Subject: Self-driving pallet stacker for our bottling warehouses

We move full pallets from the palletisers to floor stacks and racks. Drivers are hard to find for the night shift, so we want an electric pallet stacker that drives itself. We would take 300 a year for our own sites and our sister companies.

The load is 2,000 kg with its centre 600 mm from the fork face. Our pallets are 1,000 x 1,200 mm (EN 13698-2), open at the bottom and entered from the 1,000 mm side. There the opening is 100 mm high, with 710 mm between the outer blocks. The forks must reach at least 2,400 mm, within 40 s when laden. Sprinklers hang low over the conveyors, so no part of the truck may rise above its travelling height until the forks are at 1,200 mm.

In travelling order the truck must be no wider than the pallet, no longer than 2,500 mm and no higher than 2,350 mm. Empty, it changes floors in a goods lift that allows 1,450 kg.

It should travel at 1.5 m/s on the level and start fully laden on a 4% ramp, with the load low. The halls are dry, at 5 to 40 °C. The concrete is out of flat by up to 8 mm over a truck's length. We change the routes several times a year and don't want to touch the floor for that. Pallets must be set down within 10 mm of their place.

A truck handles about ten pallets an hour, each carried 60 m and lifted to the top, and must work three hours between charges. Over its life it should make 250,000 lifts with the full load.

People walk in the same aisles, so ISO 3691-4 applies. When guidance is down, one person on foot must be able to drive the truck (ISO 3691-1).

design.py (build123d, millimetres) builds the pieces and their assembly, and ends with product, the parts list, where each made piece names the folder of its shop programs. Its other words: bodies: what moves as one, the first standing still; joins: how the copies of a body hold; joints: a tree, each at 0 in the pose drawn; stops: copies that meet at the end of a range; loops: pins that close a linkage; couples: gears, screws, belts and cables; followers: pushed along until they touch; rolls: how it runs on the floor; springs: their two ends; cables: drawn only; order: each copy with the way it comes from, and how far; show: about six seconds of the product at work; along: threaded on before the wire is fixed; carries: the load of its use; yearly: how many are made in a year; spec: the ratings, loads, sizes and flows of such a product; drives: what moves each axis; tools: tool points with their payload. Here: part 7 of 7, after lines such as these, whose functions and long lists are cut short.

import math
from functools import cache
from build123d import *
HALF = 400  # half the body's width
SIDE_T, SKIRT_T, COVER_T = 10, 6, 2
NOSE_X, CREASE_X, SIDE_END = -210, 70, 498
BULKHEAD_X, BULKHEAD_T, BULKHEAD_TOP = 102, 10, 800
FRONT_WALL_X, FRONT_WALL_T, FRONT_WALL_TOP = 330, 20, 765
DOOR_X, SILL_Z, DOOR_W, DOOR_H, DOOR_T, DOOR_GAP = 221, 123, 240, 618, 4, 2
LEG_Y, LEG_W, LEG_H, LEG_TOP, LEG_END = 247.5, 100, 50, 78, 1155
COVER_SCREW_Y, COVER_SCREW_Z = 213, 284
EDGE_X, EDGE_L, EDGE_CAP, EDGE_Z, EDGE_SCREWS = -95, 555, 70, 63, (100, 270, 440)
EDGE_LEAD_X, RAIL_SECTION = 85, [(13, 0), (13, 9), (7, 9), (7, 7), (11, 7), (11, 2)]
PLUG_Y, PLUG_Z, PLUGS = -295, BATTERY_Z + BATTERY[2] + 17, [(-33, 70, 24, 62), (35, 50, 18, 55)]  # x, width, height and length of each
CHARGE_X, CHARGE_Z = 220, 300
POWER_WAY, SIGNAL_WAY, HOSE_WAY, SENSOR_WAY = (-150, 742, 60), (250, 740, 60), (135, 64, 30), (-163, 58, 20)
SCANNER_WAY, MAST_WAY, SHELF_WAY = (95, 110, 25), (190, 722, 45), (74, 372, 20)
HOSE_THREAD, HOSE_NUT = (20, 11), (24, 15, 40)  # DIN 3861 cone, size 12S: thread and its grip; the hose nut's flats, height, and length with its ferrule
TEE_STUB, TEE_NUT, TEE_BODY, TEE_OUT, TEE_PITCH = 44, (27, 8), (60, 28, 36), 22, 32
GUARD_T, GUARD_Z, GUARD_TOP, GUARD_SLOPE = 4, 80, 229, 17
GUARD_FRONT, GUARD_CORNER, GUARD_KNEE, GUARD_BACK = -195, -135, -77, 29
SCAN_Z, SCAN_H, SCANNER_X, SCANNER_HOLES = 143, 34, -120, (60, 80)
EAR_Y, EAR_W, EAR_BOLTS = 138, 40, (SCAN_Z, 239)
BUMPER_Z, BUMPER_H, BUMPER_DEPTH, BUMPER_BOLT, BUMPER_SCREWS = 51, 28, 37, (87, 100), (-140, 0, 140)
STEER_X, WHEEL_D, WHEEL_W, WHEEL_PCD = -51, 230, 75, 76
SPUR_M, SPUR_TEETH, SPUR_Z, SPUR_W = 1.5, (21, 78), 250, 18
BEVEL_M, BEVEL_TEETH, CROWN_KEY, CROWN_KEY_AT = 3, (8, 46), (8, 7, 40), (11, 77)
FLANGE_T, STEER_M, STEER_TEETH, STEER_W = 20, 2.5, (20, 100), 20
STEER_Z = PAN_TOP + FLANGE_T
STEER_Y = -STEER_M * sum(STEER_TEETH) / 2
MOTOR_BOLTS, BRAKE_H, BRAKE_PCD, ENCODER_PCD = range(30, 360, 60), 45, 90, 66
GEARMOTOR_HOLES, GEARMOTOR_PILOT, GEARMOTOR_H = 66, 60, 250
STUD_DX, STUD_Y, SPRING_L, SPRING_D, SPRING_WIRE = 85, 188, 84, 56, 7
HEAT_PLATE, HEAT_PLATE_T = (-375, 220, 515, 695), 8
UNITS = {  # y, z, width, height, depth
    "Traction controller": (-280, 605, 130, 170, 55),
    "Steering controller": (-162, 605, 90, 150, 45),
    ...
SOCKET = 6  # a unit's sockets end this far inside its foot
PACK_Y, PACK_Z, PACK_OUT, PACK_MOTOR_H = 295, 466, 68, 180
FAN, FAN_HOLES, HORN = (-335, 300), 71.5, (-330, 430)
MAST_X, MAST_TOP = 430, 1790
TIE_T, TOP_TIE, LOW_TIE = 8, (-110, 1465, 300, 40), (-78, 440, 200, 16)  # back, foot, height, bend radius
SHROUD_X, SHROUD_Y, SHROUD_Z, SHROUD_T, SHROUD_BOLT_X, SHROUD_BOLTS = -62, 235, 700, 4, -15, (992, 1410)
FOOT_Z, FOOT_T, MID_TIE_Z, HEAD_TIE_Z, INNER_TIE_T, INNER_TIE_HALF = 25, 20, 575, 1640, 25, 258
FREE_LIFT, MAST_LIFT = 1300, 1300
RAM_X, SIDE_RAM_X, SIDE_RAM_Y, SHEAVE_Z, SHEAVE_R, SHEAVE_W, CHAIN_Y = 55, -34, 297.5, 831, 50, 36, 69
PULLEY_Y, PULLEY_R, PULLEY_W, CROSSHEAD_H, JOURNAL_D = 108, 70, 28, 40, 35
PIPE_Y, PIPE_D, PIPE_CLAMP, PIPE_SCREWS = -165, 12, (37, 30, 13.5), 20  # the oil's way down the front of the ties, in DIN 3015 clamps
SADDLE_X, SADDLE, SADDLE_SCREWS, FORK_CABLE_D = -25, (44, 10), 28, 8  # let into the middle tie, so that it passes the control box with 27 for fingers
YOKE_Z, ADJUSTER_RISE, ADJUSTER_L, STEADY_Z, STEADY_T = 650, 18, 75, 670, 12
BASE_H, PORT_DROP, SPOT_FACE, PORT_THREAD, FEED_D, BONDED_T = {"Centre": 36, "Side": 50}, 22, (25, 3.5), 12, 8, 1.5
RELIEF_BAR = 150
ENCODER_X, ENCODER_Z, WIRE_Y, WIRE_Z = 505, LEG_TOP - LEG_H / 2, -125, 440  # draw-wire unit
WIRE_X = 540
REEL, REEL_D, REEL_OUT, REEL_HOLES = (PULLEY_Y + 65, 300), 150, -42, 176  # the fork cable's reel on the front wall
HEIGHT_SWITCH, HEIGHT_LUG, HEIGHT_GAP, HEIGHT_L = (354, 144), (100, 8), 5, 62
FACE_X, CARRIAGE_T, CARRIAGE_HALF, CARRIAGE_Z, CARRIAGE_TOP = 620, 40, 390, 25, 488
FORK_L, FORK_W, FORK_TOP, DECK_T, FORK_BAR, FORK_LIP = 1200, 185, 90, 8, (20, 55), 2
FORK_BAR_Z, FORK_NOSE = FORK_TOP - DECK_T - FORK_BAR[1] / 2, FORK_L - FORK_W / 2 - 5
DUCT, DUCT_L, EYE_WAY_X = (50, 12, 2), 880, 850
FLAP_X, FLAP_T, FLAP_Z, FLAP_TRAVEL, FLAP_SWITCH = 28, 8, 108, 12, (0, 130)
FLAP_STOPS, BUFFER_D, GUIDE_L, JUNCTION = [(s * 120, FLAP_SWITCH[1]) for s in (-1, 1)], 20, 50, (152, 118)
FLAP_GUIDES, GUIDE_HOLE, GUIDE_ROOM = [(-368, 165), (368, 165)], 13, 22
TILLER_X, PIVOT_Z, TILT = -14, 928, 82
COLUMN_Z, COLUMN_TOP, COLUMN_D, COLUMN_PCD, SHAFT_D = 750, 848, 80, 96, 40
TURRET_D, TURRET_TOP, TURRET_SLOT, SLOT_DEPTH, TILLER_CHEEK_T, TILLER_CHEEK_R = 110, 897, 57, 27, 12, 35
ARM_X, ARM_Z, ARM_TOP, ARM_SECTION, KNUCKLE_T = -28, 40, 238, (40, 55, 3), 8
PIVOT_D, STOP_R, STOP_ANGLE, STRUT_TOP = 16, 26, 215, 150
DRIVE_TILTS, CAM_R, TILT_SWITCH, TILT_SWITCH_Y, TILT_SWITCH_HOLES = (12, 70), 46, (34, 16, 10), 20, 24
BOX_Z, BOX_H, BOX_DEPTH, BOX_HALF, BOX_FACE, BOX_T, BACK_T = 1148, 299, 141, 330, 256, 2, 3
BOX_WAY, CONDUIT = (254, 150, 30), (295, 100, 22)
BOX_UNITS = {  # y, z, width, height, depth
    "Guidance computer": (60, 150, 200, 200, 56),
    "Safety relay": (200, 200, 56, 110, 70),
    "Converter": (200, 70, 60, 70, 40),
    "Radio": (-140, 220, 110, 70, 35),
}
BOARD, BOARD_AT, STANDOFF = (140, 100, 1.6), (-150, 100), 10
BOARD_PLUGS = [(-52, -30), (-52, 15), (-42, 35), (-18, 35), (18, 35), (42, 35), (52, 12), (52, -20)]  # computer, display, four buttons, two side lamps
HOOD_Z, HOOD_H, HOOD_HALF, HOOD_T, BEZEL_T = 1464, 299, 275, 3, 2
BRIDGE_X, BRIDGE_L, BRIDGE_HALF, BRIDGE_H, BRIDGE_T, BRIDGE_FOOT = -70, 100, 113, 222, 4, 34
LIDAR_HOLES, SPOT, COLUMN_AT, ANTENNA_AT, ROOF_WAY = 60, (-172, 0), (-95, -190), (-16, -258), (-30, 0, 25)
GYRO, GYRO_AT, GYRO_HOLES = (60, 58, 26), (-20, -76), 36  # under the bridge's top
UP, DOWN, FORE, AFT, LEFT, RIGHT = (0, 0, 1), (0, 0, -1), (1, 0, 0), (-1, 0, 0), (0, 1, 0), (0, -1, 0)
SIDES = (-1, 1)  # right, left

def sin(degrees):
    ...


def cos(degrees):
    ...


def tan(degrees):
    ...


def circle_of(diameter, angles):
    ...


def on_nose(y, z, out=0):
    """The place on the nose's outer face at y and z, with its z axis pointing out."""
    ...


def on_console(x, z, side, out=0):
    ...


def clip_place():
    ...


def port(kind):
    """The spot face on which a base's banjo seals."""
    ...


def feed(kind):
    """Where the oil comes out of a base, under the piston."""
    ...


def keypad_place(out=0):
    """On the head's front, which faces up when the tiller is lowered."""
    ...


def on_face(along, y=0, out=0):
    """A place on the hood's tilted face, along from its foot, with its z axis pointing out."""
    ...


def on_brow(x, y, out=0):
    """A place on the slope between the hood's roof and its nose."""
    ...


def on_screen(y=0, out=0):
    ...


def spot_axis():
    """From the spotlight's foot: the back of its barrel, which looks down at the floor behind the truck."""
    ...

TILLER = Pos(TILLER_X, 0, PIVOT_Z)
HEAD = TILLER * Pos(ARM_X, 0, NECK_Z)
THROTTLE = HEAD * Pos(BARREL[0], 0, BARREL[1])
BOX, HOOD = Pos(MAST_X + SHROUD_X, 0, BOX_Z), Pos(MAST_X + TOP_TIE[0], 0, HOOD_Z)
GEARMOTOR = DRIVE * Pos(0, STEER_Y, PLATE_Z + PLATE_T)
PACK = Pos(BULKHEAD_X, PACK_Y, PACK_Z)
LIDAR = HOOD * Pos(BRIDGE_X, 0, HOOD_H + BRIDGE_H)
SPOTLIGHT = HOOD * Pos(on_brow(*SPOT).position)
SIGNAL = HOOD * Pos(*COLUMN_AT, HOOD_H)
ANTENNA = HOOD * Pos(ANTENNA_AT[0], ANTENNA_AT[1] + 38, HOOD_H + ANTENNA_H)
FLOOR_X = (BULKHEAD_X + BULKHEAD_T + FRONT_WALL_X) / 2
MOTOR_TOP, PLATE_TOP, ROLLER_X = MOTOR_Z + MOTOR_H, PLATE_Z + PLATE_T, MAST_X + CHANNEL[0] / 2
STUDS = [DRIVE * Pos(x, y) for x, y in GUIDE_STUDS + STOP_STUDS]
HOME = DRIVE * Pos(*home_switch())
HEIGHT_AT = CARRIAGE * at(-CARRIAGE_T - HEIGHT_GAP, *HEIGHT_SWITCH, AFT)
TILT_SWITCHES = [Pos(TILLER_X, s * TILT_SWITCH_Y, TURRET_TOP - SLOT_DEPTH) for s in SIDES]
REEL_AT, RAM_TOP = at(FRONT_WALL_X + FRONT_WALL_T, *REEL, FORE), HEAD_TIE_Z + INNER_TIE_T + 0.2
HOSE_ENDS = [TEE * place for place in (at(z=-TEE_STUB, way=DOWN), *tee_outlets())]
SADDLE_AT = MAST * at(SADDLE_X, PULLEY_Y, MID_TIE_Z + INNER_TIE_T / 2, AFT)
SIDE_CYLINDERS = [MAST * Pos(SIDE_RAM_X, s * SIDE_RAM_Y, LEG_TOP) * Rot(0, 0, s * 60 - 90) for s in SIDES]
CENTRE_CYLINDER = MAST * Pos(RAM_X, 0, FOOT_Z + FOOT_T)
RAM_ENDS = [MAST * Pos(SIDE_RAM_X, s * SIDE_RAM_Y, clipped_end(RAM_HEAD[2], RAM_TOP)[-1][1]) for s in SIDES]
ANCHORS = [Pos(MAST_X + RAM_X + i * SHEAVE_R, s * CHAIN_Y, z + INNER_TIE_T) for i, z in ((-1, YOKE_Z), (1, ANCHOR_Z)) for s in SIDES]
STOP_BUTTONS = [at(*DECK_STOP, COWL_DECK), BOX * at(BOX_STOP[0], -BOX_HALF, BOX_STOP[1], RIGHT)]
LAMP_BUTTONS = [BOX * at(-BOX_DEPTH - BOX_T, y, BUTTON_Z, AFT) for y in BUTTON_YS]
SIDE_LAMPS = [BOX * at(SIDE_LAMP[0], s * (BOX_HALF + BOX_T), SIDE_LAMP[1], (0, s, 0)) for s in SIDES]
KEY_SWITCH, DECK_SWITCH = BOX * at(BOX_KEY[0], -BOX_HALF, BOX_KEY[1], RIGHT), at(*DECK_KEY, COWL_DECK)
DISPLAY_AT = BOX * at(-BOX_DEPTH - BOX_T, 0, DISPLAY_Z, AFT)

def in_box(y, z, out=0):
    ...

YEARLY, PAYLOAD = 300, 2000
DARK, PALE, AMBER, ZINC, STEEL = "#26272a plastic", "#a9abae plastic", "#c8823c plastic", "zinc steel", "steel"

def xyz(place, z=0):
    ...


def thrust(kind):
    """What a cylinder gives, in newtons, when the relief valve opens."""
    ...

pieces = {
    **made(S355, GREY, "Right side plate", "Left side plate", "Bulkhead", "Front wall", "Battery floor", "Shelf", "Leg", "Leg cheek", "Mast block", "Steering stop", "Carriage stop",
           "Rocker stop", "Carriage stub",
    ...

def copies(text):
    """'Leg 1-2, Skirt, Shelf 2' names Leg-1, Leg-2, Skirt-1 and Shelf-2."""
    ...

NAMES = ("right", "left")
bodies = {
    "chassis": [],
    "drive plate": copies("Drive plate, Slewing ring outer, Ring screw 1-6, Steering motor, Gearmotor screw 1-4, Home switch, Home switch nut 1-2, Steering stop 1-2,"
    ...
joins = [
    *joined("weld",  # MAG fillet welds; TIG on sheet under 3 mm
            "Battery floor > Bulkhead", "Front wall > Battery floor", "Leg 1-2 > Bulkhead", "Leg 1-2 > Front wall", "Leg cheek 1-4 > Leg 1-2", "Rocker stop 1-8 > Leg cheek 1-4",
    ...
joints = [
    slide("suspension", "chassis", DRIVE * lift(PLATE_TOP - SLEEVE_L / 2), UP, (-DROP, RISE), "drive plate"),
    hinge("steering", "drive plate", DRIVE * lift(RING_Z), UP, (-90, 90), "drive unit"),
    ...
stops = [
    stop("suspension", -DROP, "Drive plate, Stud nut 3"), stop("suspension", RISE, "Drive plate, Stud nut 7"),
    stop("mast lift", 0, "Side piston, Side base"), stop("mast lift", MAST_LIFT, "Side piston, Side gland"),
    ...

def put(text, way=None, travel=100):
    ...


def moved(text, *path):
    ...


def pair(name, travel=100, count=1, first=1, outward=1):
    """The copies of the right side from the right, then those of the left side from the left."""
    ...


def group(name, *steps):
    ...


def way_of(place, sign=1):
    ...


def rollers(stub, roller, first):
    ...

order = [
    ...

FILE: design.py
    group("carriage", put("Carriage plate"), put("@right fork skirt, @left fork skirt", FORE), put("Fork deck 1-2", FORE), put("Roller plate 1-2", AFT), put("Anchor lug 1-2", AFT), put("Plate lug 1-2", FORE),
          *pair("Duct spacer", outward=-1, count=2), *pair("Fork duct", outward=-1), *pair("Duct screw", outward=-1, count=2),
          *rollers("Carriage stub", "Carriage roller", 5), put("Photo-eye 1-2", FORE), put("Sensor nut 1-2", AFT, 40), put("Load switch", FORE), put("Sensor nut 3", FORE),
          put("Sensor nut 4", AFT), put("Plate stop 1-2", FORE), put("Plate spring 1-2", FORE), group("load plate", put("Load plate"), put("Plate ear 1-2", AFT), put("Plate shoe", FORE)),
          put("@load plate", FORE), *pair("Plate pivot"), put("Plate guide 1-2", AFT), put("Junction box", AFT), put("Junction screw 1-2", AFT), put("Wire post", AFT),
          put("Chain anchor 1-2", UP), put("Anchor nut 3-4", DOWN), *pair("Lead grommet", 40, first=5)),
    put("@carriage", UP, 1800), put("Carriage stop 1-2", UP), put("Carriage stop screw 1-4", UP),
    group("crosshead", put("Crosshead"),
          *[step for k, s in enumerate(SIDES, 1) for step in (
              group(f"{NAMES[k - 1]} sheave", put(f"Chain sheave {k}"), put(f"Sheave bearing inner {k}, Sheave bearing outer {k}", LEFT)), put(f"@{NAMES[k - 1]} sheave", (0, s, 0)))],
          put("Pulley spacer", LEFT), put("Cable pulley", LEFT), *pair("End washer"), *pair("End screw")),
    put("@crosshead", UP), put("Crosshead screw", UP),
    # tiller column and covers
    group("column", put("Tiller bracket"), put("Bracket foot", FORE), put("Tiller column", UP), put("Column screw 1-4", DOWN),
          put("Column bearing inner 1, Column bearing outer 1", DOWN), put("Column bearing inner 2, Column bearing outer 2", UP),
          group("turret", put("Turret"), put("Tiller cheek 1-2", UP), put("Swivel pin", DOWN), put("Tilt switch 1-2", UP), put("Tilt switch screw 1-4", UP)),
          put("@turret", UP), put("Tab washer", DOWN), put("Turret nut", DOWN),
          put("Angle sensor, Angle sensor hub", DOWN), put("Angle sensor screw", UP), put("Hub screw 2", AFT)),
    put("@column", AFT), put("Bracket screw 1-4", AFT),
    put("Red cover", AFT), *[put(f"Red cover screw {k}", way_of(on_nose(s * COVER_SCREW_Y, 0))) for k, s in enumerate(SIDES, 1)],
    group("cowl", put("Cowl"), put("Console cap", AFT), put("Cap screw 1-2", FORE), put("Stop body 1, Stop mushroom 1", UP), put("Deck key switch", UP), put("Panel nut 7, Panel nut 11", DOWN),
          put("Paper clip", way_of(clip_place())), *[put(f"Console plug {k}", way_of(on_console(0, 0, s))) for k, s in enumerate(SIDES, 1)]),
    put("@cowl", UP), *[put(f"{name} {k}", way_of(on_console(0, 0, s))) for name in ("Cowl washer", "Cowl screw") for k, s in enumerate(SIDES, 1)], *pair("Turret screw"),
    # tiller
    group("head", put("Front shell"), put("Keypad", way_of(keypad_place())), group("throttle", put("Throttle case, Throttle shaft, Belly plunger"), *pair("Butterfly"), *pair("Butterfly screw")),
          put("@throttle", AFT), put("Throttle screw 1-2", AFT), put("Rear shell", AFT), put("Shell screw 1-4", FORE), put("Shell screw 5-6", AFT), put("Belly button", UP), put("Belly pin", LEFT)),
    group("tiller", put("Tiller arm"), put("Nut plate 1-2", UP), put("Knuckle 1-2", DOWN), *pair("Knuckle bush"), moved("Gas spring rod, Gas spring tube", (-2, 0, 0), (0, 0, 178), (-4, 0, 0), (0, 0, 120)), put("Strut pin", LEFT),
          put("@head", UP), put("Head screw 1-2", FORE), put("Head screw 3", AFT)),
    put("@tiller", UP), put("Pivot pin", LEFT), put("Tilt pin", LEFT), *pair("Pivot cap"), *pair("Pivot cap screw"),
    # battery, lid and door
    put("Battery stop 2", UP), put("Battery stop screw 3-4", UP), put("Battery", RIGHT, 800), moved("Battery stop 1", (0, 0, 40), (0, -150, 0)),
    put("Battery stop screw 1-2", UP), put("Battery plug, Charge plug", LEFT, 40),
    group("door", put("Door"), put("Door hook 1-2", LEFT), put("Latch boss, Latch stud", LEFT)),
    {**moved("@door", (0, -4, 10), (0, -80, 0)), "turn": {"at": [DOOR_X, -HALF, SILL_Z], "axis": list(FORE), "angle": 25}},
    *[moved(name, (0, 20, 0), (0, 0, 200)) for name in ("Door latch", "Latch washer 1", "Latch washer 2", "Latch pivot")],
    group("lid", put("Battery lid"), put("Lid ear 1-2", DOWN)), put("@lid", UP), put("Lid washer 1-2", FORE, 40), *pair("Lid washer", first=3), *pair("Lid spring"), *pair("Lid pivot"),
    # safety edges and scanner guard
    *pair("Edge rail"), *pair("Rail screw", count=3), *[put(f"Side edge {k}, Side edge cap {k}", AFT) for k in (1, 2)],
    group("guard", put("Guard sill"), put("Guard floor", FORE), put("Guard wall", UP), put("Guard top", UP), put("Guard ear 1-2", FORE), put("Guard grommet", UP, 30),
          group("bumper", put("Bumper carrier"), put("Carrier nut 1-2", FORE), put("Bumper edge, Bumper cap", AFT), put("Bumper screw 1-3", FORE)), put("@bumper", DOWN), put("Carrier screw 1-2", AFT),
          put("Scanner, Scanner window", FORE), put("Scanner screw 1-4", DOWN)),
    put("Skirt grommet", way_of(on_nose(*SCANNER_WAY[:2]))), put("@guard", AFT), *[put(f"Guard screw {2 * k - 1}-{2 * k}", way_of(on_nose(s * EAR_Y, 0))) for k, s in enumerate(SIDES, 1)],
    # hood
    group("hood", put("Hood roof"), put("Bridge nut 1-4, Roof nut", DOWN), put("Hood back", FORE),
          *pair("Hood side"), put("Bezel rail 1-2", way_of(on_face(0))), put("Roof grommet", UP), put("Conduit grommet 2", UP, 30),
          put("Spotlight, Spotlight lens", way_of(on_brow(*SPOT))), put("Spotlight screw", way_of(on_brow(*SPOT), -1)),
          put("Signal foot, Signal lens, Signal cap", UP), put("Panel nut 10", DOWN),
          group("antenna", put("Antenna bracket"), put("Antenna", UP), put("Antenna nut", DOWN)), put("@antenna", UP), put("Antenna screw", UP),
          group("bridge", put("Lidar bridge"), put("Lidar foot, Lidar body, Lidar window, Lidar cap", UP), put("Lidar screw 1-4", DOWN), put("Gyro", AFT), put("Gyro screw 1-2", UP)),
          put("@bridge", UP), put("Bridge screw 1-4", UP)),
    put("@hood", AFT), put("Hood screw 1-4", AFT),
    group("screen", put("Screen tray"), *pair("Tray cheek"), put("Bezel", way_of(on_face(0))), put("Monitor, Monitor glass", way_of(on_screen(), -1)),
          put("Monitor screw 1-2", way_of(on_screen()))),
    put("@screen", way_of(on_face(0))), put("Bezel screw 1-4", way_of(on_face(0))),
    # control box
    group("box back", put("Box back"), put("Module nut 1-8", FORE), *pair("Box nut", count=2, outward=-1)),
    put("@box back", AFT), put("Box bolt 1-4", AFT), put("Hose grommet 2", AFT), put("Guidance computer, Safety relay, Converter, Radio", AFT), put("Module screw 1-8", AFT),
    put("Board spacer 1-6", AFT), put("IO board", AFT), put("Board screw 1-6", AFT),
    group("box", put("Box shell"), put("Box floor", DOWN), put("Box roof", UP), put("Conduit grommet 1", UP), put("Fascia", AFT), put("Display, Display glass", AFT), put("Display nut 1-2", FORE),
          put("Amber button, Red button, White button, Green button", AFT), put("Panel nut 1-4", FORE), *pair("Side lamp"), *pair("Panel nut", first=5, outward=-1),
          put("Stop body 2, Stop mushroom 2", RIGHT), put("Key switch, Keys", RIGHT), put("Panel nut 8-9", LEFT)),
    put("@box", AFT), *pair("Box screw", count=2),
]


# ---------------------------------------------------------------- chains, hoses and wiring
def cable(diameter, finish, *runs):
    """Each run is a body and the corners along which the cable is clipped to it; between runs it hangs free."""
    through = []
    for body, *corners in runs:
        points = [Vector(c) for c in corners]
        ways = [(b - a).normalized() for a, b in zip(points, points[1:])]
        stations = [(points[0], ways[0])]
        for k, (a, b) in enumerate(zip(ways, ways[1:]), 1):
            room = [(points[j + 1] - points[j]).length * (0.95 if j in (0, len(ways) - 1) else 0.49) for j in (k - 1, k)]
            reach = min(max(3.6 * diameter * tan(a.get_angle(b) / 2), 2 * diameter), *room)
            stations += [(points[k] - a * reach, a), (points[k] + b * reach, b)]
        through += [[body, [round(v, 1) for v in point], [round(v, 3) for v in way]] for point, way in [*stations, (points[-1], ways[-1])]]
    return {"d": diameter, "finish": finish, "through": through}


def lead(diameter, *corners, finish="black rubber"):
    return cable(diameter, finish, ("chassis", *corners))


def socket(name, end, aside=0, reach=45):
    """From a unit's upper (1) or lower (-1) socket straight out; reversed, it leads in."""
    y, z, _, height, depth = {**UNITS, **BOX_UNITS}[name]
    x, z = (BULKHEAD_X - HEAT_PLATE_T, z) if name in UNITS else (MAST_X + SHROUD_X - BACK_T, BOX_Z + z)
    return [(x - depth / 2, y + aside, z + end * (height / 2 - SOCKET + out)) for out in (0, reach)]


def into(*args, **more):
    return socket(*args, **more)[::-1]


def stem(place, length, reach=18):
    """From the back of a panel device straight out."""
    return [xyz(place, -length), xyz(place, -length - reach)]


def over_sheave(y, radius, x=MAST_X + RAM_X):
    return [["centre ram", [round(x - radius * cos(a), 1), y, round(SHEAVE_Z + radius * sin(a), 1)], [round(sin(a), 3), 0, round(cos(a), 3)]] for a in range(0, 181, 45)]


def chain(k):  # leaf chain LH1044, 66 kN: six times its load
    ends = [[body, xyz(ANCHORS[n], 42 + rise), list(way)] for body, n, rise, way in (("inner mast", k, ADJUSTER_RISE, UP), ("carriage", k + 2, 0, DOWN))]
    return {"d": 16, "finish": "blackened steel", "through": [ends[0], *over_sheave(SIDES[k] * CHAIN_Y, SHEAVE_R), ends[1]]}


def trunk(k, diameter, start, end):
    """From the motor bay over the battery, up behind the left shroud and into the control box."""
    aside, up = k * 8, k * 6
    return lead(diameter, *start, (BULKHEAD_X - 50, SIGNAL_WAY[0], SIGNAL_WAY[1] + up), (170, SIGNAL_WAY[0], SIGNAL_WAY[1] + up), (280, MAST_WAY[0] + aside, MAST_WAY[1]),
                (LANE_X, MAST_WAY[0] + aside, MAST_WAY[1]), (LANE_X, BOX_WAY[0] + aside, 830), (LANE_X, BOX_WAY[0] + aside, BOX_Z + BOX_WAY[1]), *end)


def to_board(diameter, start, plug, *via):
    place = in_box(*BOARD_AT, STANDOFF + BOARD[2]) * Pos(*BOARD_PLUGS[plug])
    return lead(diameter, *start, *via, xyz(place, 42), xyz(place))


def to_hood(k, start, *end):
    x, y = [c + d for c, d in zip(CONDUIT, circle_of(11, range(0, 360, 72))[k])]
    return lead(5, *start, (x, y, BOX_Z + BOX_H - 24), (x, y, HOOD_Z + 200), *end)


def to_drive(diameter, finish, start, end):
    """A loop over the motor's top, which twists as the drive steers."""
    return cable(diameter, finish, ("chassis", *start), ("drive unit", *end))


def phase_lane(k):
    return [(x + 12 * k, y + 14 * k, PHASE_Z) for x, y in PHASE_WAY]


def from_terminals(y, radius, z):
    """Down beside the phases, and into the side of brake or encoder."""
    out = Vector(-82, y)
    return [Vector(STEER_X, 0, z) + step for step in (out + (0, 0, 20), out, out.normalized() * radius)]


# The phases, and beside them the leads of brake and encoder, come over the motor from the side opposite its terminals, so that steering either way slackens them
PHASE_WAY, PHASE_Z = [(18, -140), (28, -23), (2, -12)], MOTOR_TOP + 110
LANE_X, PLUS, MINUS, HOSE = 390, "red rubber", "black rubber", "black rubber"
(PLUG_X, PLUG_END), (CHARGE_PLUG_X, CHARGE_PLUG_END) = [(FLOOR_X + x, PLUG_Y + length) for x, _, _, length in PLUGS]
BAY_X, REEL_X = BULKHEAD_X - HEAT_PLATE_T - 27.5, MAST_X + REEL_OUT
PIPE_X, HOSE_OUT = MAST_X + PIPE_CLAMP[2], HOSE_NUT[2] - HOSE_THREAD[1]
TEE_X, PACK_TOP, ROOF_Z = FRONT_WALL_X + FRONT_WALL_T + TEE_OUT, PACK_Z + 71 + PACK_MOTOR_H, HOOD_Z + HOOD_H
ROOF_X = MAST_X + TOP_TIE[0] + ROOF_WAY[0]
reel_lead = lead(8, *socket("Guidance computer", -1, 70, 30), (280, 160, BOX_Z + 60), (280, BOX_WAY[0], BOX_Z + BOX_WAY[1]), (LANE_X, BOX_WAY[0], BOX_Z + BOX_WAY[1]),
                 (LANE_X, BOX_WAY[0], BOX_Z + 60), (LANE_X - 11, BOX_WAY[0] - 10, BOX_Z - 60), (LANE_X - 11, BOX_WAY[0] - 10, 600),
                 *[xyz(REEL_AT * Pos(40, REEL_D / 2 + up, 22)) for up in (90, 0)])
# the reel pays the fork cable out as the inner mast rises; the pulley takes up the free lift
fork_cable = cable(FORK_CABLE_D, "black rubber", ("chassis", *[(REEL_X, PULLEY_Y, REEL[1] + REEL_D / 2 + up) for up in (0, 20)]),
                   ("inner mast", *[xyz(SADDLE_AT * Pos(0, up, FORK_CABLE_D / 2)) for up in (-25, 25)]))
fork_cable["through"] += over_sheave(PULLEY_Y, PULLEY_R - 10) + cable(FORK_CABLE_D, "", (
    "carriage", (MAST_X + RAM_X + PULLEY_R - 10, PULLEY_Y, 175), (FACE_X - CARRIAGE_T - 14, PULLEY_Y, JUNCTION[1]), (FACE_X - CARRIAGE_T - 14, JUNCTION[0] - 26, JUNCTION[1])))["through"]

# Rails; leads under 9 mm, but for the steering controller's supply, have several cores, the return among them
#   24 V traction: battery (360 A, and 600 A for 30 s) > plug > fuse 355 A > two contactors of 400 A in series, in 50 mm2 > traction and pump controllers,
#     in 35 mm2 each; contactors > fuse 50 A > steering controller, in 6 mm2. The minus pole goes to the controllers, and not to the frame.
#     Driving and lifting the rated load together take 270 A; all three peaks together take 600 A, for seconds, which every link bears.
#     The charging pad (100 A, 16 mm2) has its own plug, which the battery's protection board makes live only at the charger.
#   24 V control: fuse 15 A > control trunk > key switch > converter (150 W, 6 A) > computer, safety relay, radio, IO board, lidar, gyro and screen;
#     the trunk's other cores bring the switched rail back for the controllers' logic and the scanner.
# Loads
#   Traction motor (three phases, 250 A peak), brake (1 A) and encoder: traction controller, by the loops over the motor.
#   Steering motor with its encoder (50 A peak), home switch, tiller angle sensor and tiller head: steering controller.
#   Pump motor (300 A peak) and height encoder: pump controller. Fan and horn: traction controller.
#   Lowering valve (1 A, shut by its spring): safety relay > signal trunk > fuse box's terminals > valve, and back by the terminals and a core of the CAN lead to the
#     pump controller, which meters it in the minus line, and shuts it when the forks stop following, so that the chains don't go slack.
#   Photo-eyes and load switch: junction box > fork cable over the pulley > reel > computer. Display, buttons and lamps: IO board.
#   CAN: steering controller > traction controller > fuse box > pump controller, and by the signal trunk to safety relay and computer.
# Safety
#   The deck's stop button with its key switch in series, the three contact edges, the scanner, both tilt switches, the contactors' coils and mirror contacts, the supplies of brake
#   and lowering valve, and a second output of the traction encoder end at the fuse box's terminals, and reach the safety relay by the signal trunk, each on cores of its own;
#   the box's stop button, the key switch and the height switch go there directly. Each of the relay's two channels feeds one contactor and breaks the supplies of brake and
#   lowering valve, so a stop holds the load whatever the pump controller does; a welded contactor shows at its mirror contact and bars the next start.
#   Automatic: the relay picks the scanner's field by the speed, and stops the truck for field, edges, stop buttons or a tiller pulled down.
#   Manual: the field is muted for the driver who walks in it, and the truck drives only while both tilt switches are covered.
#   In both, the relay allows only the creeping speed while the height switch is uncovered; in automatic, it allows 0.3 m/s toward the forks.
cables = [
    chain(0), chain(1), reel_lead, fork_cable,
    cable(1, STEEL, ("chassis", (WIRE_X, WIRE_Y, ENCODER_Z + 24), (WIRE_X, WIRE_Y, ENCODER_Z + 30)), ("carriage", (WIRE_X, WIRE_Y, WIRE_Z - 11), (WIRE_X, WIRE_Y, WIRE_Z - 5))),
    # oil: pump, tee, side cylinders, hollow right ram, pipe on the inner mast, centre cylinder
    lead(14, xyz(PACK * Pos(-105, -74, 36)), (BULKHEAD_X - 105, 150, PACK_Z + 36), (BULKHEAD_X - 16, HOSE_WAY[0], 420), (BULKHEAD_X - 20, HOSE_WAY[0], 250),
         (BULKHEAD_X - 45, *HOSE_WAY[:2]), xyz(HOSE_ENDS[0], HOSE_OUT), finish=HOSE),
    *[lead(12, xyz(end, HOSE_OUT), (TEE_X, HOSE_WAY[0] + s * TEE_PITCH / 2, 185), (TEE_X + 10, s * 268, 185), xyz(place * port("Side") * Pos(0, 12, 12)), finish=HOSE)
      for s, end, place in zip(SIDES, HOSE_ENDS[1:], SIDE_CYLINDERS)],
    cable(PIPE_D, ZINC, ("inner mast", xyz(RAM_ENDS[0] * Pos(2, 12, 10)), (MAST_X + SIDE_RAM_X - 4, 25 - SIDE_RAM_Y, HEAD_TIE_Z + 100),
                         (PIPE_X, PIPE_Y, HEAD_TIE_Z + 100), (PIPE_X, PIPE_Y, 500), (MAST_X + RAM_X, -49, 300), xyz(CENTRE_CYLINDER * port("Centre") * Pos(0, 12, 12)))),
    # traction rail
    lead(13, (PLUG_X + 15, PLUG_END, PLUG_Z), (PLUG_X + 15, POWER_WAY[0] + 14, 735), (20, POWER_WAY[0] + 14, 735), (40, -40, 735), *into("Fuse", 1, -16, 70), finish=PLUS),
    lead(13, (PLUG_X - 15, PLUG_END, PLUG_Z), (PLUG_X - 15, POWER_WAY[0] - 10, 742), (BAY_X, POWER_WAY[0] - 10, 742), *into("Traction controller", 1, 25, 58), finish=MINUS),
    lead(13, *socket("Fuse", -1, -16, 60), *into("Contactor", -1, 4, 50), finish=PLUS),
    lead(12, *socket("Contactor", 1, -5, 66), *into("Traction controller", 1, 40, 26), finish=PLUS),
    lead(12, *socket("Contactor", 1, 7, 42), *into("Pump controller", 1, -20, 40), finish=PLUS),
    lead(12, *socket("Traction controller", -1, 40), (BULKHEAD_X - 18, -150, 470), *into("Pump controller", -1, -20, 56), finish=MINUS),
    lead(6, *socket("Contactor", -1, -6, 72), *into("Fuse", -1, -4, 67), finish=PLUS),
    lead(6, *socket("Fuse", -1, 4, 88), *into("Steering controller", -1, 15, 73), finish=PLUS),
    lead(6, *socket("Steering controller", -1, -15, 35), *into("Traction controller", -1, 28, 22), finish=MINUS),
    *[lead(12, *socket("Pump controller", 1, 12 + s * 10, 42), (BULKHEAD_X - PACK_OUT + s * 22, PACK_Y - 30, PACK_TOP + 62), (BULKHEAD_X - PACK_OUT + s * 22, PACK_Y - 30, PACK_TOP),
           finish=finish) for s, finish in zip(SIDES, (MINUS, PLUS))],
    *[lead(9, (CHARGE_X + s * 15, HALF - SIDE_T - 10, CHARGE_Z + 45), (CHARGE_X + s * 15, HALF - SIDE_T - 10, 755), (CHARGE_PLUG_X + s * 12, 20, 755), (CHARGE_PLUG_X + s * 12, -150, PLUG_Z),
           (CHARGE_PLUG_X + s * 12, CHARGE_PLUG_END, PLUG_Z), finish=finish) for s, finish in zip(SIDES, (MINUS, PLUS))],
    # drive
    *[to_drive(10, "orange rubber", [*socket("Traction controller", 1, -30 + 13 * k, 40), (5 + 12 * k, -235 + 6 * k, 685), *phase_lane(k)],
               [(STEER_X - 82, 14 * k - 14, MOTOR_TOP + 40), (STEER_X - 82, 14 * k - 14, MOTOR_TOP - 10)]) for k in range(3)],
    to_drive(5, "black rubber", [*socket("Traction controller", 1, 10, 18), (38, -200, 701), *phase_lane(2.7)], from_terminals(24, 55, MOTOR_TOP + 12)),
    to_drive(5, "black rubber", [*socket("Traction controller", 1, 17, 24), (4, -200, 707), *phase_lane(-0.7)], from_terminals(-24, 28, MOTOR_TOP + BRAKE_H + 12)),
    cable(9, "black rubber", ("chassis", *socket("Steering controller", 1, -10, 32), (40, STEER_Y - 15, 712)), ("drive plate", xyz(GEARMOTOR, GEARMOTOR_H + 20), xyz(GEARMOTOR, GEARMOTOR_H))),
    cable(4, "black rubber", ("chassis", *socket("Steering controller", -1, 0, 42), (60, 90, 490), (0, 120, 490)),
          ("drive plate", xyz(HOME, STEER_Z + 115), xyz(HOME, STEER_Z + 93))),
    # sensors, valve, fan and horn
    lead(4, *[(x - 5, y, z) for x, y, z in socket("Fuse", -1, 16, 36)], *[xyz(PACK * Pos(x, y, 36)) for x, y in ((-77, -195), (-77, -90), (-53, -90))]),
    lead(6, *socket("Pump controller", -1, -4, 85), (BULKHEAD_X - 9, -120, 430), (BULKHEAD_X - 9, -140, 230), (70, -145, SENSOR_WAY[1] + 40), (70, *SENSOR_WAY[:2]), (ENCODER_X - 22, *SENSOR_WAY[:2])),
    lead(4, *socket("Traction controller", -1, -10, 30), (BULKHEAD_X - 12, -286, 400), (BULKHEAD_X - 12, FAN[0] + 25, FAN[1] + 75), (BULKHEAD_X - 12, FAN[0] + 25, FAN[1] + 40)),
    lead(4, *socket("Traction controller", -1, -35, 20), (BULKHEAD_X - 20, HORN[0], HORN[1] + 50), (BULKHEAD_X - 20, HORN[0], HORN[1] + 35)),
    lead(4, *socket("Fuse", 1, -22, 22), *into("Contactor", 1, 0, 27)),
    lead(5, *socket("Traction controller", -1, 12, 32), *into("Steering controller", -1, -25, 42)),
    lead(5, *socket("Traction controller", -1, 0, 60), (50, -120, 505), *into("Fuse", -1, 12, 30)),
    lead(5, *socket("Fuse", -1, 20, 42), *into("Pump controller", -1, -30, 22)),
    lead(5, *socket("Steering controller", 1, 22, 22), (10, -60, 700), (TILLER_X + 15, -26, 700), (TILLER_X + 15, -26, COLUMN_Z - 30)),
    lead(5, *stem(STOP_BUTTONS[0], 38), (45, -120, 752), *into("Fuse", 1, -7, 95)),
    lead(4, *stem(DECK_SWITCH, 38, 20), *stem(STOP_BUTTONS[0] * Pos(0, -6), 38, 20)[::-1]),
    *[lead(4, (EDGE_LEAD_X, s * (HALF + 5), EDGE_Z), (EDGE_LEAD_X, s * (SHELF_WAY[1] + 8), EDGE_Z), (SHELF_WAY[0], s * SHELF_WAY[1], 130), (SHELF_WAY[0], s * SHELF_WAY[1], 222),
           (45, s * 378, 240), (45, s * 378, 760), (80, s * 330, 765), (70, s * 130, 756), *into("Fuse", 1, 20 * (s > 0) - 2, 100)) for s in SIDES],
    *[lead(diameter, *start, (NOSE_X - 25, SCANNER_WAY[0] + aside, SCANNER_WAY[1]), (NOSE_X + 30, SCANNER_WAY[0] + aside, SCANNER_WAY[1]), (NOSE_X + 26, 135 + aside, 230),
           (NOSE_X + 22, 135 + aside, 560), (10, 90 + aside, 660), *into("Fuse", 1, 5 + aside, 40))
      for diameter, aside, start in ((6, 3, [(NOSE_X + SCANNER_X + 48, 20, SCANNER_WAY[1]), (NOSE_X + SCANNER_X + 70, 20, SCANNER_WAY[1])]),
                                     (4, -3, [(NOSE_X + GUARD_FRONT + GUARD_T, -160, BUMPER_Z + 14), (NOSE_X + GUARD_FRONT + 40, -152, BUMPER_Z + 14),
                                              (NOSE_X + GUARD_FRONT + 40, -150, 98), (NOSE_X - 45, -70, 98), (NOSE_X - 45, 70, 98)]))],
    cable(6, "black rubber", ("chassis", *socket("Steering controller", 1, 10, 16), (20, -70, 680), (TILLER_X, 0, 685), (TILLER_X, 0, COLUMN_Z - 25)),
          ("turret", (TILLER_X, 0, COLUMN_TOP), (TILLER_X, 0, TURRET_TOP - 18), (TILLER_X + 18, 10, PIVOT_Z - 16), (TILLER_X + 18, 12, PIVOT_Z)),
          ("tiller", xyz(TILLER * Pos(ARM_X + 12.5, 14, ARM_Z + 5)), xyz(TILLER * Pos(ARM_X + 12.5, 14, STRUT_TOP + 20)), xyz(HEAD * Pos(0, 8, 25)), xyz(THROTTLE * Pos(3, 0, -50)),
           xyz(THROTTLE, -26))),
    *[cable(3, "black rubber", ("turret", xyz(place * Pos(-TILT_SWITCH[0] / 2, 0, 5)), xyz(place * Pos(-42, 0, 5)), (TILLER_X - 42, s * 4, TURRET_TOP - 6),
                                (TILLER_X - 5, s * 4, TURRET_TOP - 6), (TILLER_X - 5, s * 4, COLUMN_TOP)),
            ("chassis", (TILLER_X - 5, s * 4, COLUMN_Z - 25), (TILLER_X - 5, s * 4, 690), *into("Fuse", 1, -12 + s * 2, 41))) for s, place in zip(SIDES, TILT_SWITCHES)],
    cable(4, "black rubber", ("tiller", xyz(HEAD * keypad_place()), xyz(HEAD * keypad_place(), -28), xyz(THROTTLE * Pos(15, 12, -26)))),
    *[cable(5, "black rubber", ("carriage", (FACE_X + FORK_L - FORK_LIP - 51, s * LEG_Y, FORK_BAR_Z), (FACE_X + EYE_WAY_X, s * (LEG_Y - 40), FORK_BAR_Z),
                                *[(FACE_X + x, s * (LEG_Y - FORK_W / 2 - 3), FORK_BAR_Z + up) for x, up in ((EYE_WAY_X, 0), (EYE_WAY_X - 40, 0), (780, 12), (100, 12), (40, 0), (-CARRIAGE_T - 12, 0))],
                                *[(FACE_X - CARRIAGE_T - 12, -145, 88), (FACE_X - CARRIAGE_T - 8, JUNCTION[0] - 12, 86)] * (s < 0),
                                (FACE_X - CARRIAGE_T - 12, JUNCTION[0] + s * 12, JUNCTION[1] - 17))) for s in SIDES],
    cable(4, "black rubber", ("carriage", (FACE_X + FLAP_X - FLAP_TRAVEL - 64, *FLAP_SWITCH), (FACE_X - CARRIAGE_T - 26, *FLAP_SWITCH), (FACE_X - CARRIAGE_T - 8, 60, 150),
                              (FACE_X - CARRIAGE_T - 8, JUNCTION[0], 152), (FACE_X - CARRIAGE_T - 8, JUNCTION[0], JUNCTION[1] + 17))),
    # control rail and signal trunk
    trunk(-1, 8, socket("Fuse", 1, 12, 80), [(320, BOX_WAY[0] - 8, BOX_Z + BOX_WAY[1]), (270, 200, BOX_Z + 60), (270, -230, BOX_Z + 30), *stem(KEY_SWITCH, 38, 25)[::-1]]),
    trunk(1, 8, socket("Fuse", 1, 21, 66), [(300, BOX_WAY[0] + 8, BOX_Z + BOX_WAY[1]), (300, 225, BOX_Z + 110), *into("Safety relay", -1, 5, 28)]),
    lead(6, xyz(KEY_SWITCH * Pos(0, -5, -38)), xyz(KEY_SWITCH * Pos(0, -20, -75)), (320, 150, BOX_Z + 14), *into("Converter", -1, reach=25)),
    lead(4, xyz(KEY_SWITCH * Pos(0, 5, -38)), xyz(KEY_SWITCH * Pos(0, 5, -70)), (282, -200, BOX_Z + 262), (282, 170, BOX_Z + 262), *into("Safety relay", 1, 7, 26)),
    lead(6, *socket("Converter", 1, -8, 20), (290, 170, BOX_Z + 70), (290, 120, BOX_Z + 30), *into("Guidance computer", -1, 45, 25)),
    lead(4, *socket("Converter", 1, 0, 15), *into("Safety relay", -1, -5, 15)),
    lead(5, *socket("Guidance computer", 1, -60, 22), *into("Radio", 1, 20, 18)),
    lead(5, *socket("Guidance computer", 1, 50, 34), *into("Safety relay", 1, -8, 29)),
    lead(4, *stem(STOP_BUTTONS[1], 38, 25), (290, -200, BOX_Z + 270), (290, 170, BOX_Z + 270), *into("Safety relay", 1, reach=22)),
    # from the height switch up outside the left upright, in behind the side cylinder, and over the trunks into the box
    lead(3, xyz(HEIGHT_AT, HEIGHT_L), (480, *HEIGHT_SWITCH), (400, 356, 200), (400, 356, 410), (362, 330, 410), (362, 285, 410), (383, 256, 470), (383, 256, 690), (396, 267, 760),
         (396, 267, BOX_Z + 158), (376, BOX_WAY[0], BOX_Z + 157.5), (340, BOX_WAY[0], BOX_Z + 157.5), (340, 244, BOX_Z + 281), *into("Safety relay", 1, 3.5, 32)),
    to_board(6, socket("Guidance computer", -1, -60, 25), 0, (310, -50, BOX_Z + 35)),
    to_board(5, stem(DISPLAY_AT, 32), 1),
    *[to_board(4, stem(place, 38, 15 + 3 * k), 2 + k) for k, place in enumerate(LAMP_BUTTONS)],
    *[to_board(4, stem(SIDE_LAMPS[k], 16, 30), 7 - k, (285, s * 240, BOX_Z + 190)) for k, s in enumerate(SIDES)],
    # hood
    to_hood(0, socket("Guidance computer", 1, 70, 24), (ROOF_X + 5, 0, ROOF_Z - 60), (ROOF_X + 5, 0, ROOF_Z + 60), (ROOF_X + 45, -12, ROOF_Z + 150),
            xyz(LIDAR * Pos(92, -12, 12)), xyz(LIDAR * Pos(66, -12, 12))),
    lead(3, *[xyz(LIDAR * Pos(x, GYRO_AT[1], -BRIDGE_T - GYRO[2] / 2)) for x in (GYRO_AT[0] + GYRO[0] / 2, 90)], *[xyz(LIDAR * Pos(x, -17, 12)) for x in (105, 66)]),
    to_hood(1, socket("Guidance computer", 1, 10, 22), (ROOF_X - 5, 0, ROOF_Z - 60), (ROOF_X - 5, 0, ROOF_Z + 75), (ROOF_X - 70, -20, ROOF_Z + 22),
            (ROOF_X - 105, -15, ROOF_Z + 45), xyz(SPOTLIGHT * spot_axis(), -22), xyz(SPOTLIGHT * spot_axis())),
    to_hood(2, socket("Guidance computer", 1, -10, 20), xyz(HOOD * on_screen(130), -70), xyz(HOOD * on_screen(130), -BEZEL_T - 24)),
    to_hood(3, socket("Guidance computer", 1, -30, 18), *stem(SIGNAL, 16, 30)[::-1]),
    to_hood(4, socket("Radio", 1, -20, 28), (ROOF_X, -7, ROOF_Z - 60), (ROOF_X, -7, ROOF_Z + 14), (ROOF_X + 22, -160, ROOF_Z + 8), *stem(ANTENNA, 12, 22)[::-1]),
]

product = {
    "name": "Autonomous electric pallet stacker",
    "yearly": YEARLY,
    "pieces": pieces,
    "bodies": bodies,
    "joins": joins,
    "joints": joints,
    "stops": stops,
    "loops": [{"between": ["gas spring tube", "tiller"], "at": xyz(TILLER * Pos(ARM_X, 0, STRUT_TOP)), "axis": list(LEFT)}],
    "couples": [
        {"follows": "bevel pinion", "drive": "traction", "ratio": -BEVEL_TEETH[1] / BEVEL_TEETH[0], "between": copies("Bevel pinion, Crown wheel")},
        {"follows": "traction rotor", "drive": "bevel pinion", "ratio": -SPUR_TEETH[1] / SPUR_TEETH[0], "between": copies("Motor pinion, Spur gear")},
        {"follows": "steering pinion", "drive": "steering", "ratio": -STEER_TEETH[1] / STEER_TEETH[0], "between": copies("Steering pinion, Steering gear")},
        {"follows": "free lift", "drive": "centre ram", "ratio": 2, "cable": True},
    ],
    "followers": [{"joint": "belly switch", "between": copies("Belly plunger, Belly button"), "toward": -1}],
    "springs": [
        *[{"copy": f"Drive spring-{k}", "from": ["drive plate", xyz(place, PLATE_TOP)], "to": ["chassis", xyz(place, PLATE_TOP + SPRING_L)]} for k, place in enumerate(STUDS, 1)],
        *[{"copy": f"Plate spring-{k}", "from": ["carriage", [FACE_X, y, z]], "to": ["load plate", [FACE_X + FLAP_X, y, z]]} for k, (y, z) in enumerate(FLAP_GUIDES, 1)],
    ],
    "rolls": {"along": list(FORE), "wheels": [["traction", "Drive wheel tyre-1"], *[[f"{side} castor wheel", f"Castor wheel-{k}"] for k, side in enumerate(NAMES, 1)],
                                              *[[f"load wheel {k}", f"Load wheel tyre-{k}"] for k in range(1, 5)]]},
    "drives": [
        {"joint": "traction", "by": copies("Traction stator, Traction rotor"), "rated": 111, "peak": 318, "speed": 745, "brake": True},
        {"joint": "steering", "by": copies("Steering motor, Steering output"), "rated": 160, "peak": 400, "speed": 60},
        {"joint": "mast lift", "by": copies("Side tube, Side piston"), "rated": 2 * thrust("Side"), "peak": 2 * thrust("Side"), "speed": 170, "brake": True},
        {"joint": "centre ram", "by": copies("Centre tube, Centre piston"), "rated": thrust("Centre"), "peak": thrust("Centre"), "speed": 85, "brake": True},
    ],
    "tools": [{"on": "Fork deck-1", "at": [FACE_X + FORK_L / 2, 0, FORK_TOP], "payload_kg": PAYLOAD}],
    "cables": cables,
    "order": order,
    "show": [
        {"move": {"roll": 700}, "seconds": 1.2},
        {"move": {"centre ram": FREE_LIFT / 2}, "seconds": 1.3},
        {"move": {"mast lift": MAST_LIFT}, "seconds": 1.1},
        {"move": {"mast lift": 0}, "seconds": 0.7},
        {"move": {"centre ram": 75, "roll": 0}, "seconds": 1.1},
        {"move": {"steering": 60, "tiller swivel": 60, "tiller tilt": 50}, "seconds": 1},
    ],
    "carries": [{"on": copies("Fork deck 1-2"), "newtons": round(PAYLOAD * 9.81)}],
    "spec": {"grams": 1275000, "volts": 24, "size": [2260, 845, 2100],
             "flows": [{"of": "oil", "bar": RELIEF_BAR, "in": xyz(place * port(kind), -PORT_THREAD - 1), "out": xyz(place * feed(kind), 1), "bore": 7}
                       for kind, place in (("Centre", CENTRE_CYLINDER), ("Side", SIDE_CYLINDERS[0]), ("Side", SIDE_CYLINDERS[1]))]},
}
